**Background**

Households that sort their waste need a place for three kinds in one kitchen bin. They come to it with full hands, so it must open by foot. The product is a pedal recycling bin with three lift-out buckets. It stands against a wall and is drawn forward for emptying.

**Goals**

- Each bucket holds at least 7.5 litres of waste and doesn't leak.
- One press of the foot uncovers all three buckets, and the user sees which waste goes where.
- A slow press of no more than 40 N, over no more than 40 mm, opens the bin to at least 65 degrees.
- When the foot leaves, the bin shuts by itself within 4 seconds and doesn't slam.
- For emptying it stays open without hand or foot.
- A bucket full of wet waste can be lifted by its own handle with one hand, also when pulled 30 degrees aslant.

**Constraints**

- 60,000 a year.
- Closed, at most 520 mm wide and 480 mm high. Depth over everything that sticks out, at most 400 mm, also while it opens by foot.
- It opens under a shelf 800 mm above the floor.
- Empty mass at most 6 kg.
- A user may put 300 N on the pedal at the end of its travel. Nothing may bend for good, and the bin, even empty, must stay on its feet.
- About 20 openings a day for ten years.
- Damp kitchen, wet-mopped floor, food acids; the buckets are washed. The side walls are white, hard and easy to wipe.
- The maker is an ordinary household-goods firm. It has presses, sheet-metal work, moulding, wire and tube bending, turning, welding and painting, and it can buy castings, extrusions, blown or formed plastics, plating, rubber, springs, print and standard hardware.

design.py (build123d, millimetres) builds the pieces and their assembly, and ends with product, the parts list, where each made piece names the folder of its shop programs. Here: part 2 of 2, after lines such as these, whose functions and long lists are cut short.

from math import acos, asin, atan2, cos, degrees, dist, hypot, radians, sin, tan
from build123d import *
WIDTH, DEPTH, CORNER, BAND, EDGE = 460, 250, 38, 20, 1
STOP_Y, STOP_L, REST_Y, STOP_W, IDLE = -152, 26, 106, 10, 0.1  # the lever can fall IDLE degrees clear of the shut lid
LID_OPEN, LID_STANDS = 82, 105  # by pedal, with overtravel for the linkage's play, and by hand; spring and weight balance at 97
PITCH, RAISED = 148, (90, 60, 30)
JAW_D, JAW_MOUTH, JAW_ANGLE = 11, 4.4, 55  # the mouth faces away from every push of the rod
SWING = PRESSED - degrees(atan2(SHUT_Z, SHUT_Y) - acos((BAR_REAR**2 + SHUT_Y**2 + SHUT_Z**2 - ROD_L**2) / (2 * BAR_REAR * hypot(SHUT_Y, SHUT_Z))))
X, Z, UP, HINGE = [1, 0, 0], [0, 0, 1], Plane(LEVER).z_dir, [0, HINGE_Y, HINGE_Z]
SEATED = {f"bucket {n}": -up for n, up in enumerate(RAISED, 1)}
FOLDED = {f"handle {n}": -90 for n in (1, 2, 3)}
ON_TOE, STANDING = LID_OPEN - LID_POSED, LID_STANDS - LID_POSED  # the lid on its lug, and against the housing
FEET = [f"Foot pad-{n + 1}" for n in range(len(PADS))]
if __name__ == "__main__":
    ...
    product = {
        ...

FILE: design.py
        "stops": [
            {"joint": "pedal", "at": 0, "between": ["Tread plate-1", "Base-1"]},
            {"joint": "pedal", "at": -SWING - IDLE, "between": ["Lever bar-1", "Base-1"]},
            {"joint": "stand", "at": ON_TOE, "between": ["Lid-1", "Lid lug-1"]},
            {"joint": "stand", "at": STANDING, "between": ["Lid-1", "Top rim-1"]},
            *[{"joint": f"bucket {n}", "at": -up, "between": [f"Bucket-{n}", "Top rim-1"]} for n, up in enumerate(RAISED, 1)],
        ],
        "order": [
            {"put": ["Base-1"]},
            {"put": FEET, "from": [0, 0, -1], "travel": 10},
            {"group": "pedal", "steps": [
                {"put": ["Lift rod-1"]},
                {"put": ["Lever bar-1"], "from": [-1, 0, 0], "travel": 20},
                {"put": ["Lever bar-2"], "from": X, "travel": 20},
                {"put": ["Tread-1"], "from": list(UP), "travel": 30},
                {"put": ["Tread plate-1"], "from": list(-UP), "travel": 20},
                {"put": ["Tread screw-1", "Tread screw-2"], "from": list(-UP), "travel": 20}]},
            {"put": ["@pedal"], "from": Z, "travel": 40},
            {"put": ["Pivot shaft-1"], "from": X, "travel": 330},
            {"put": ["Shaft clip-1", "Shaft clip-2"], "from": Z, "travel": 20},
            {"put": ["Shell-1"], "path": [[0, 0, 22], [0, 38, 0], [0, 0, 420]]},
            {"put": ["Top rim-1"], "path": [[0, 0, 40], [0, 28, 0], [0, 0, 100]]},  # the rod's bow goes in under the rear rail
            {"put": ["Lid lug-1"], "from": [0, sin(radians(LID_OPEN - JAW_ANGLE)), cos(radians(LID_OPEN - JAW_ANGLE))], "travel": 40},
            {"put": ["Lid spring-1"], "from": [0, 1, 0], "travel": 30},
            {"put": ["Lid-1"], "from": [0, 1, 0], "travel": 60},
            {"put": ["Damper-1", "Damper rotor-1"], "from": [-1, 0, 0], "travel": 50},
            {"put": ["Hinge pin-1"], "from": [-1, 0, 0], "travel": 170},
            {"put": ["Pin clip-1"], "from": [0, -1, 0], "travel": 20},
            {"put": ["Red label-1", "Yellow label-1", "Blue label-1"], "from": [0, -1, 0], "travel": 40},
            *[step for n in (1, 2, 3) for step in (
                {"group": f"bucket {n}", "steps": [{"put": [f"Bucket-{n}"]}, {"put": [f"Handle-{n}"], "from": Z, "travel": 30}]},  # legs sprung apart, heads through the keyholes
                {"put": [f"@bucket {n}"], "from": Z, "travel": 620})],
        ],
        "carries": [{"on": [f"Bucket-{n}"], "newtons": 90} for n in (1, 2, 3)],
        "spec": {
            "size": [WIDTH, None, None], "grams": 4900,
            "work": [{"drive": "pedal", "by": "foot", "out": "lift", "travel": LID_OPEN}],
            "loads": [{"on": "Tread-1", "newtons": 300, "way": [0, 0, -1]}],
        },
        "show": [
            {"move": SEATED | {"stand": ON_TOE}, "seconds": 0.6}, {"move": FOLDED, "seconds": 0.5},
            {"move": {"pedal": -SWING}, "seconds": 2}, {"move": {"pedal": 0}, "seconds": 0.8},
            {"move": {"stand": STANDING}, "seconds": 0.8}, {"move": {"handle 3": 0}, "seconds": 0.4}, {"move": {"bucket 3": 200}, "seconds": 0.9},
        ],
    }
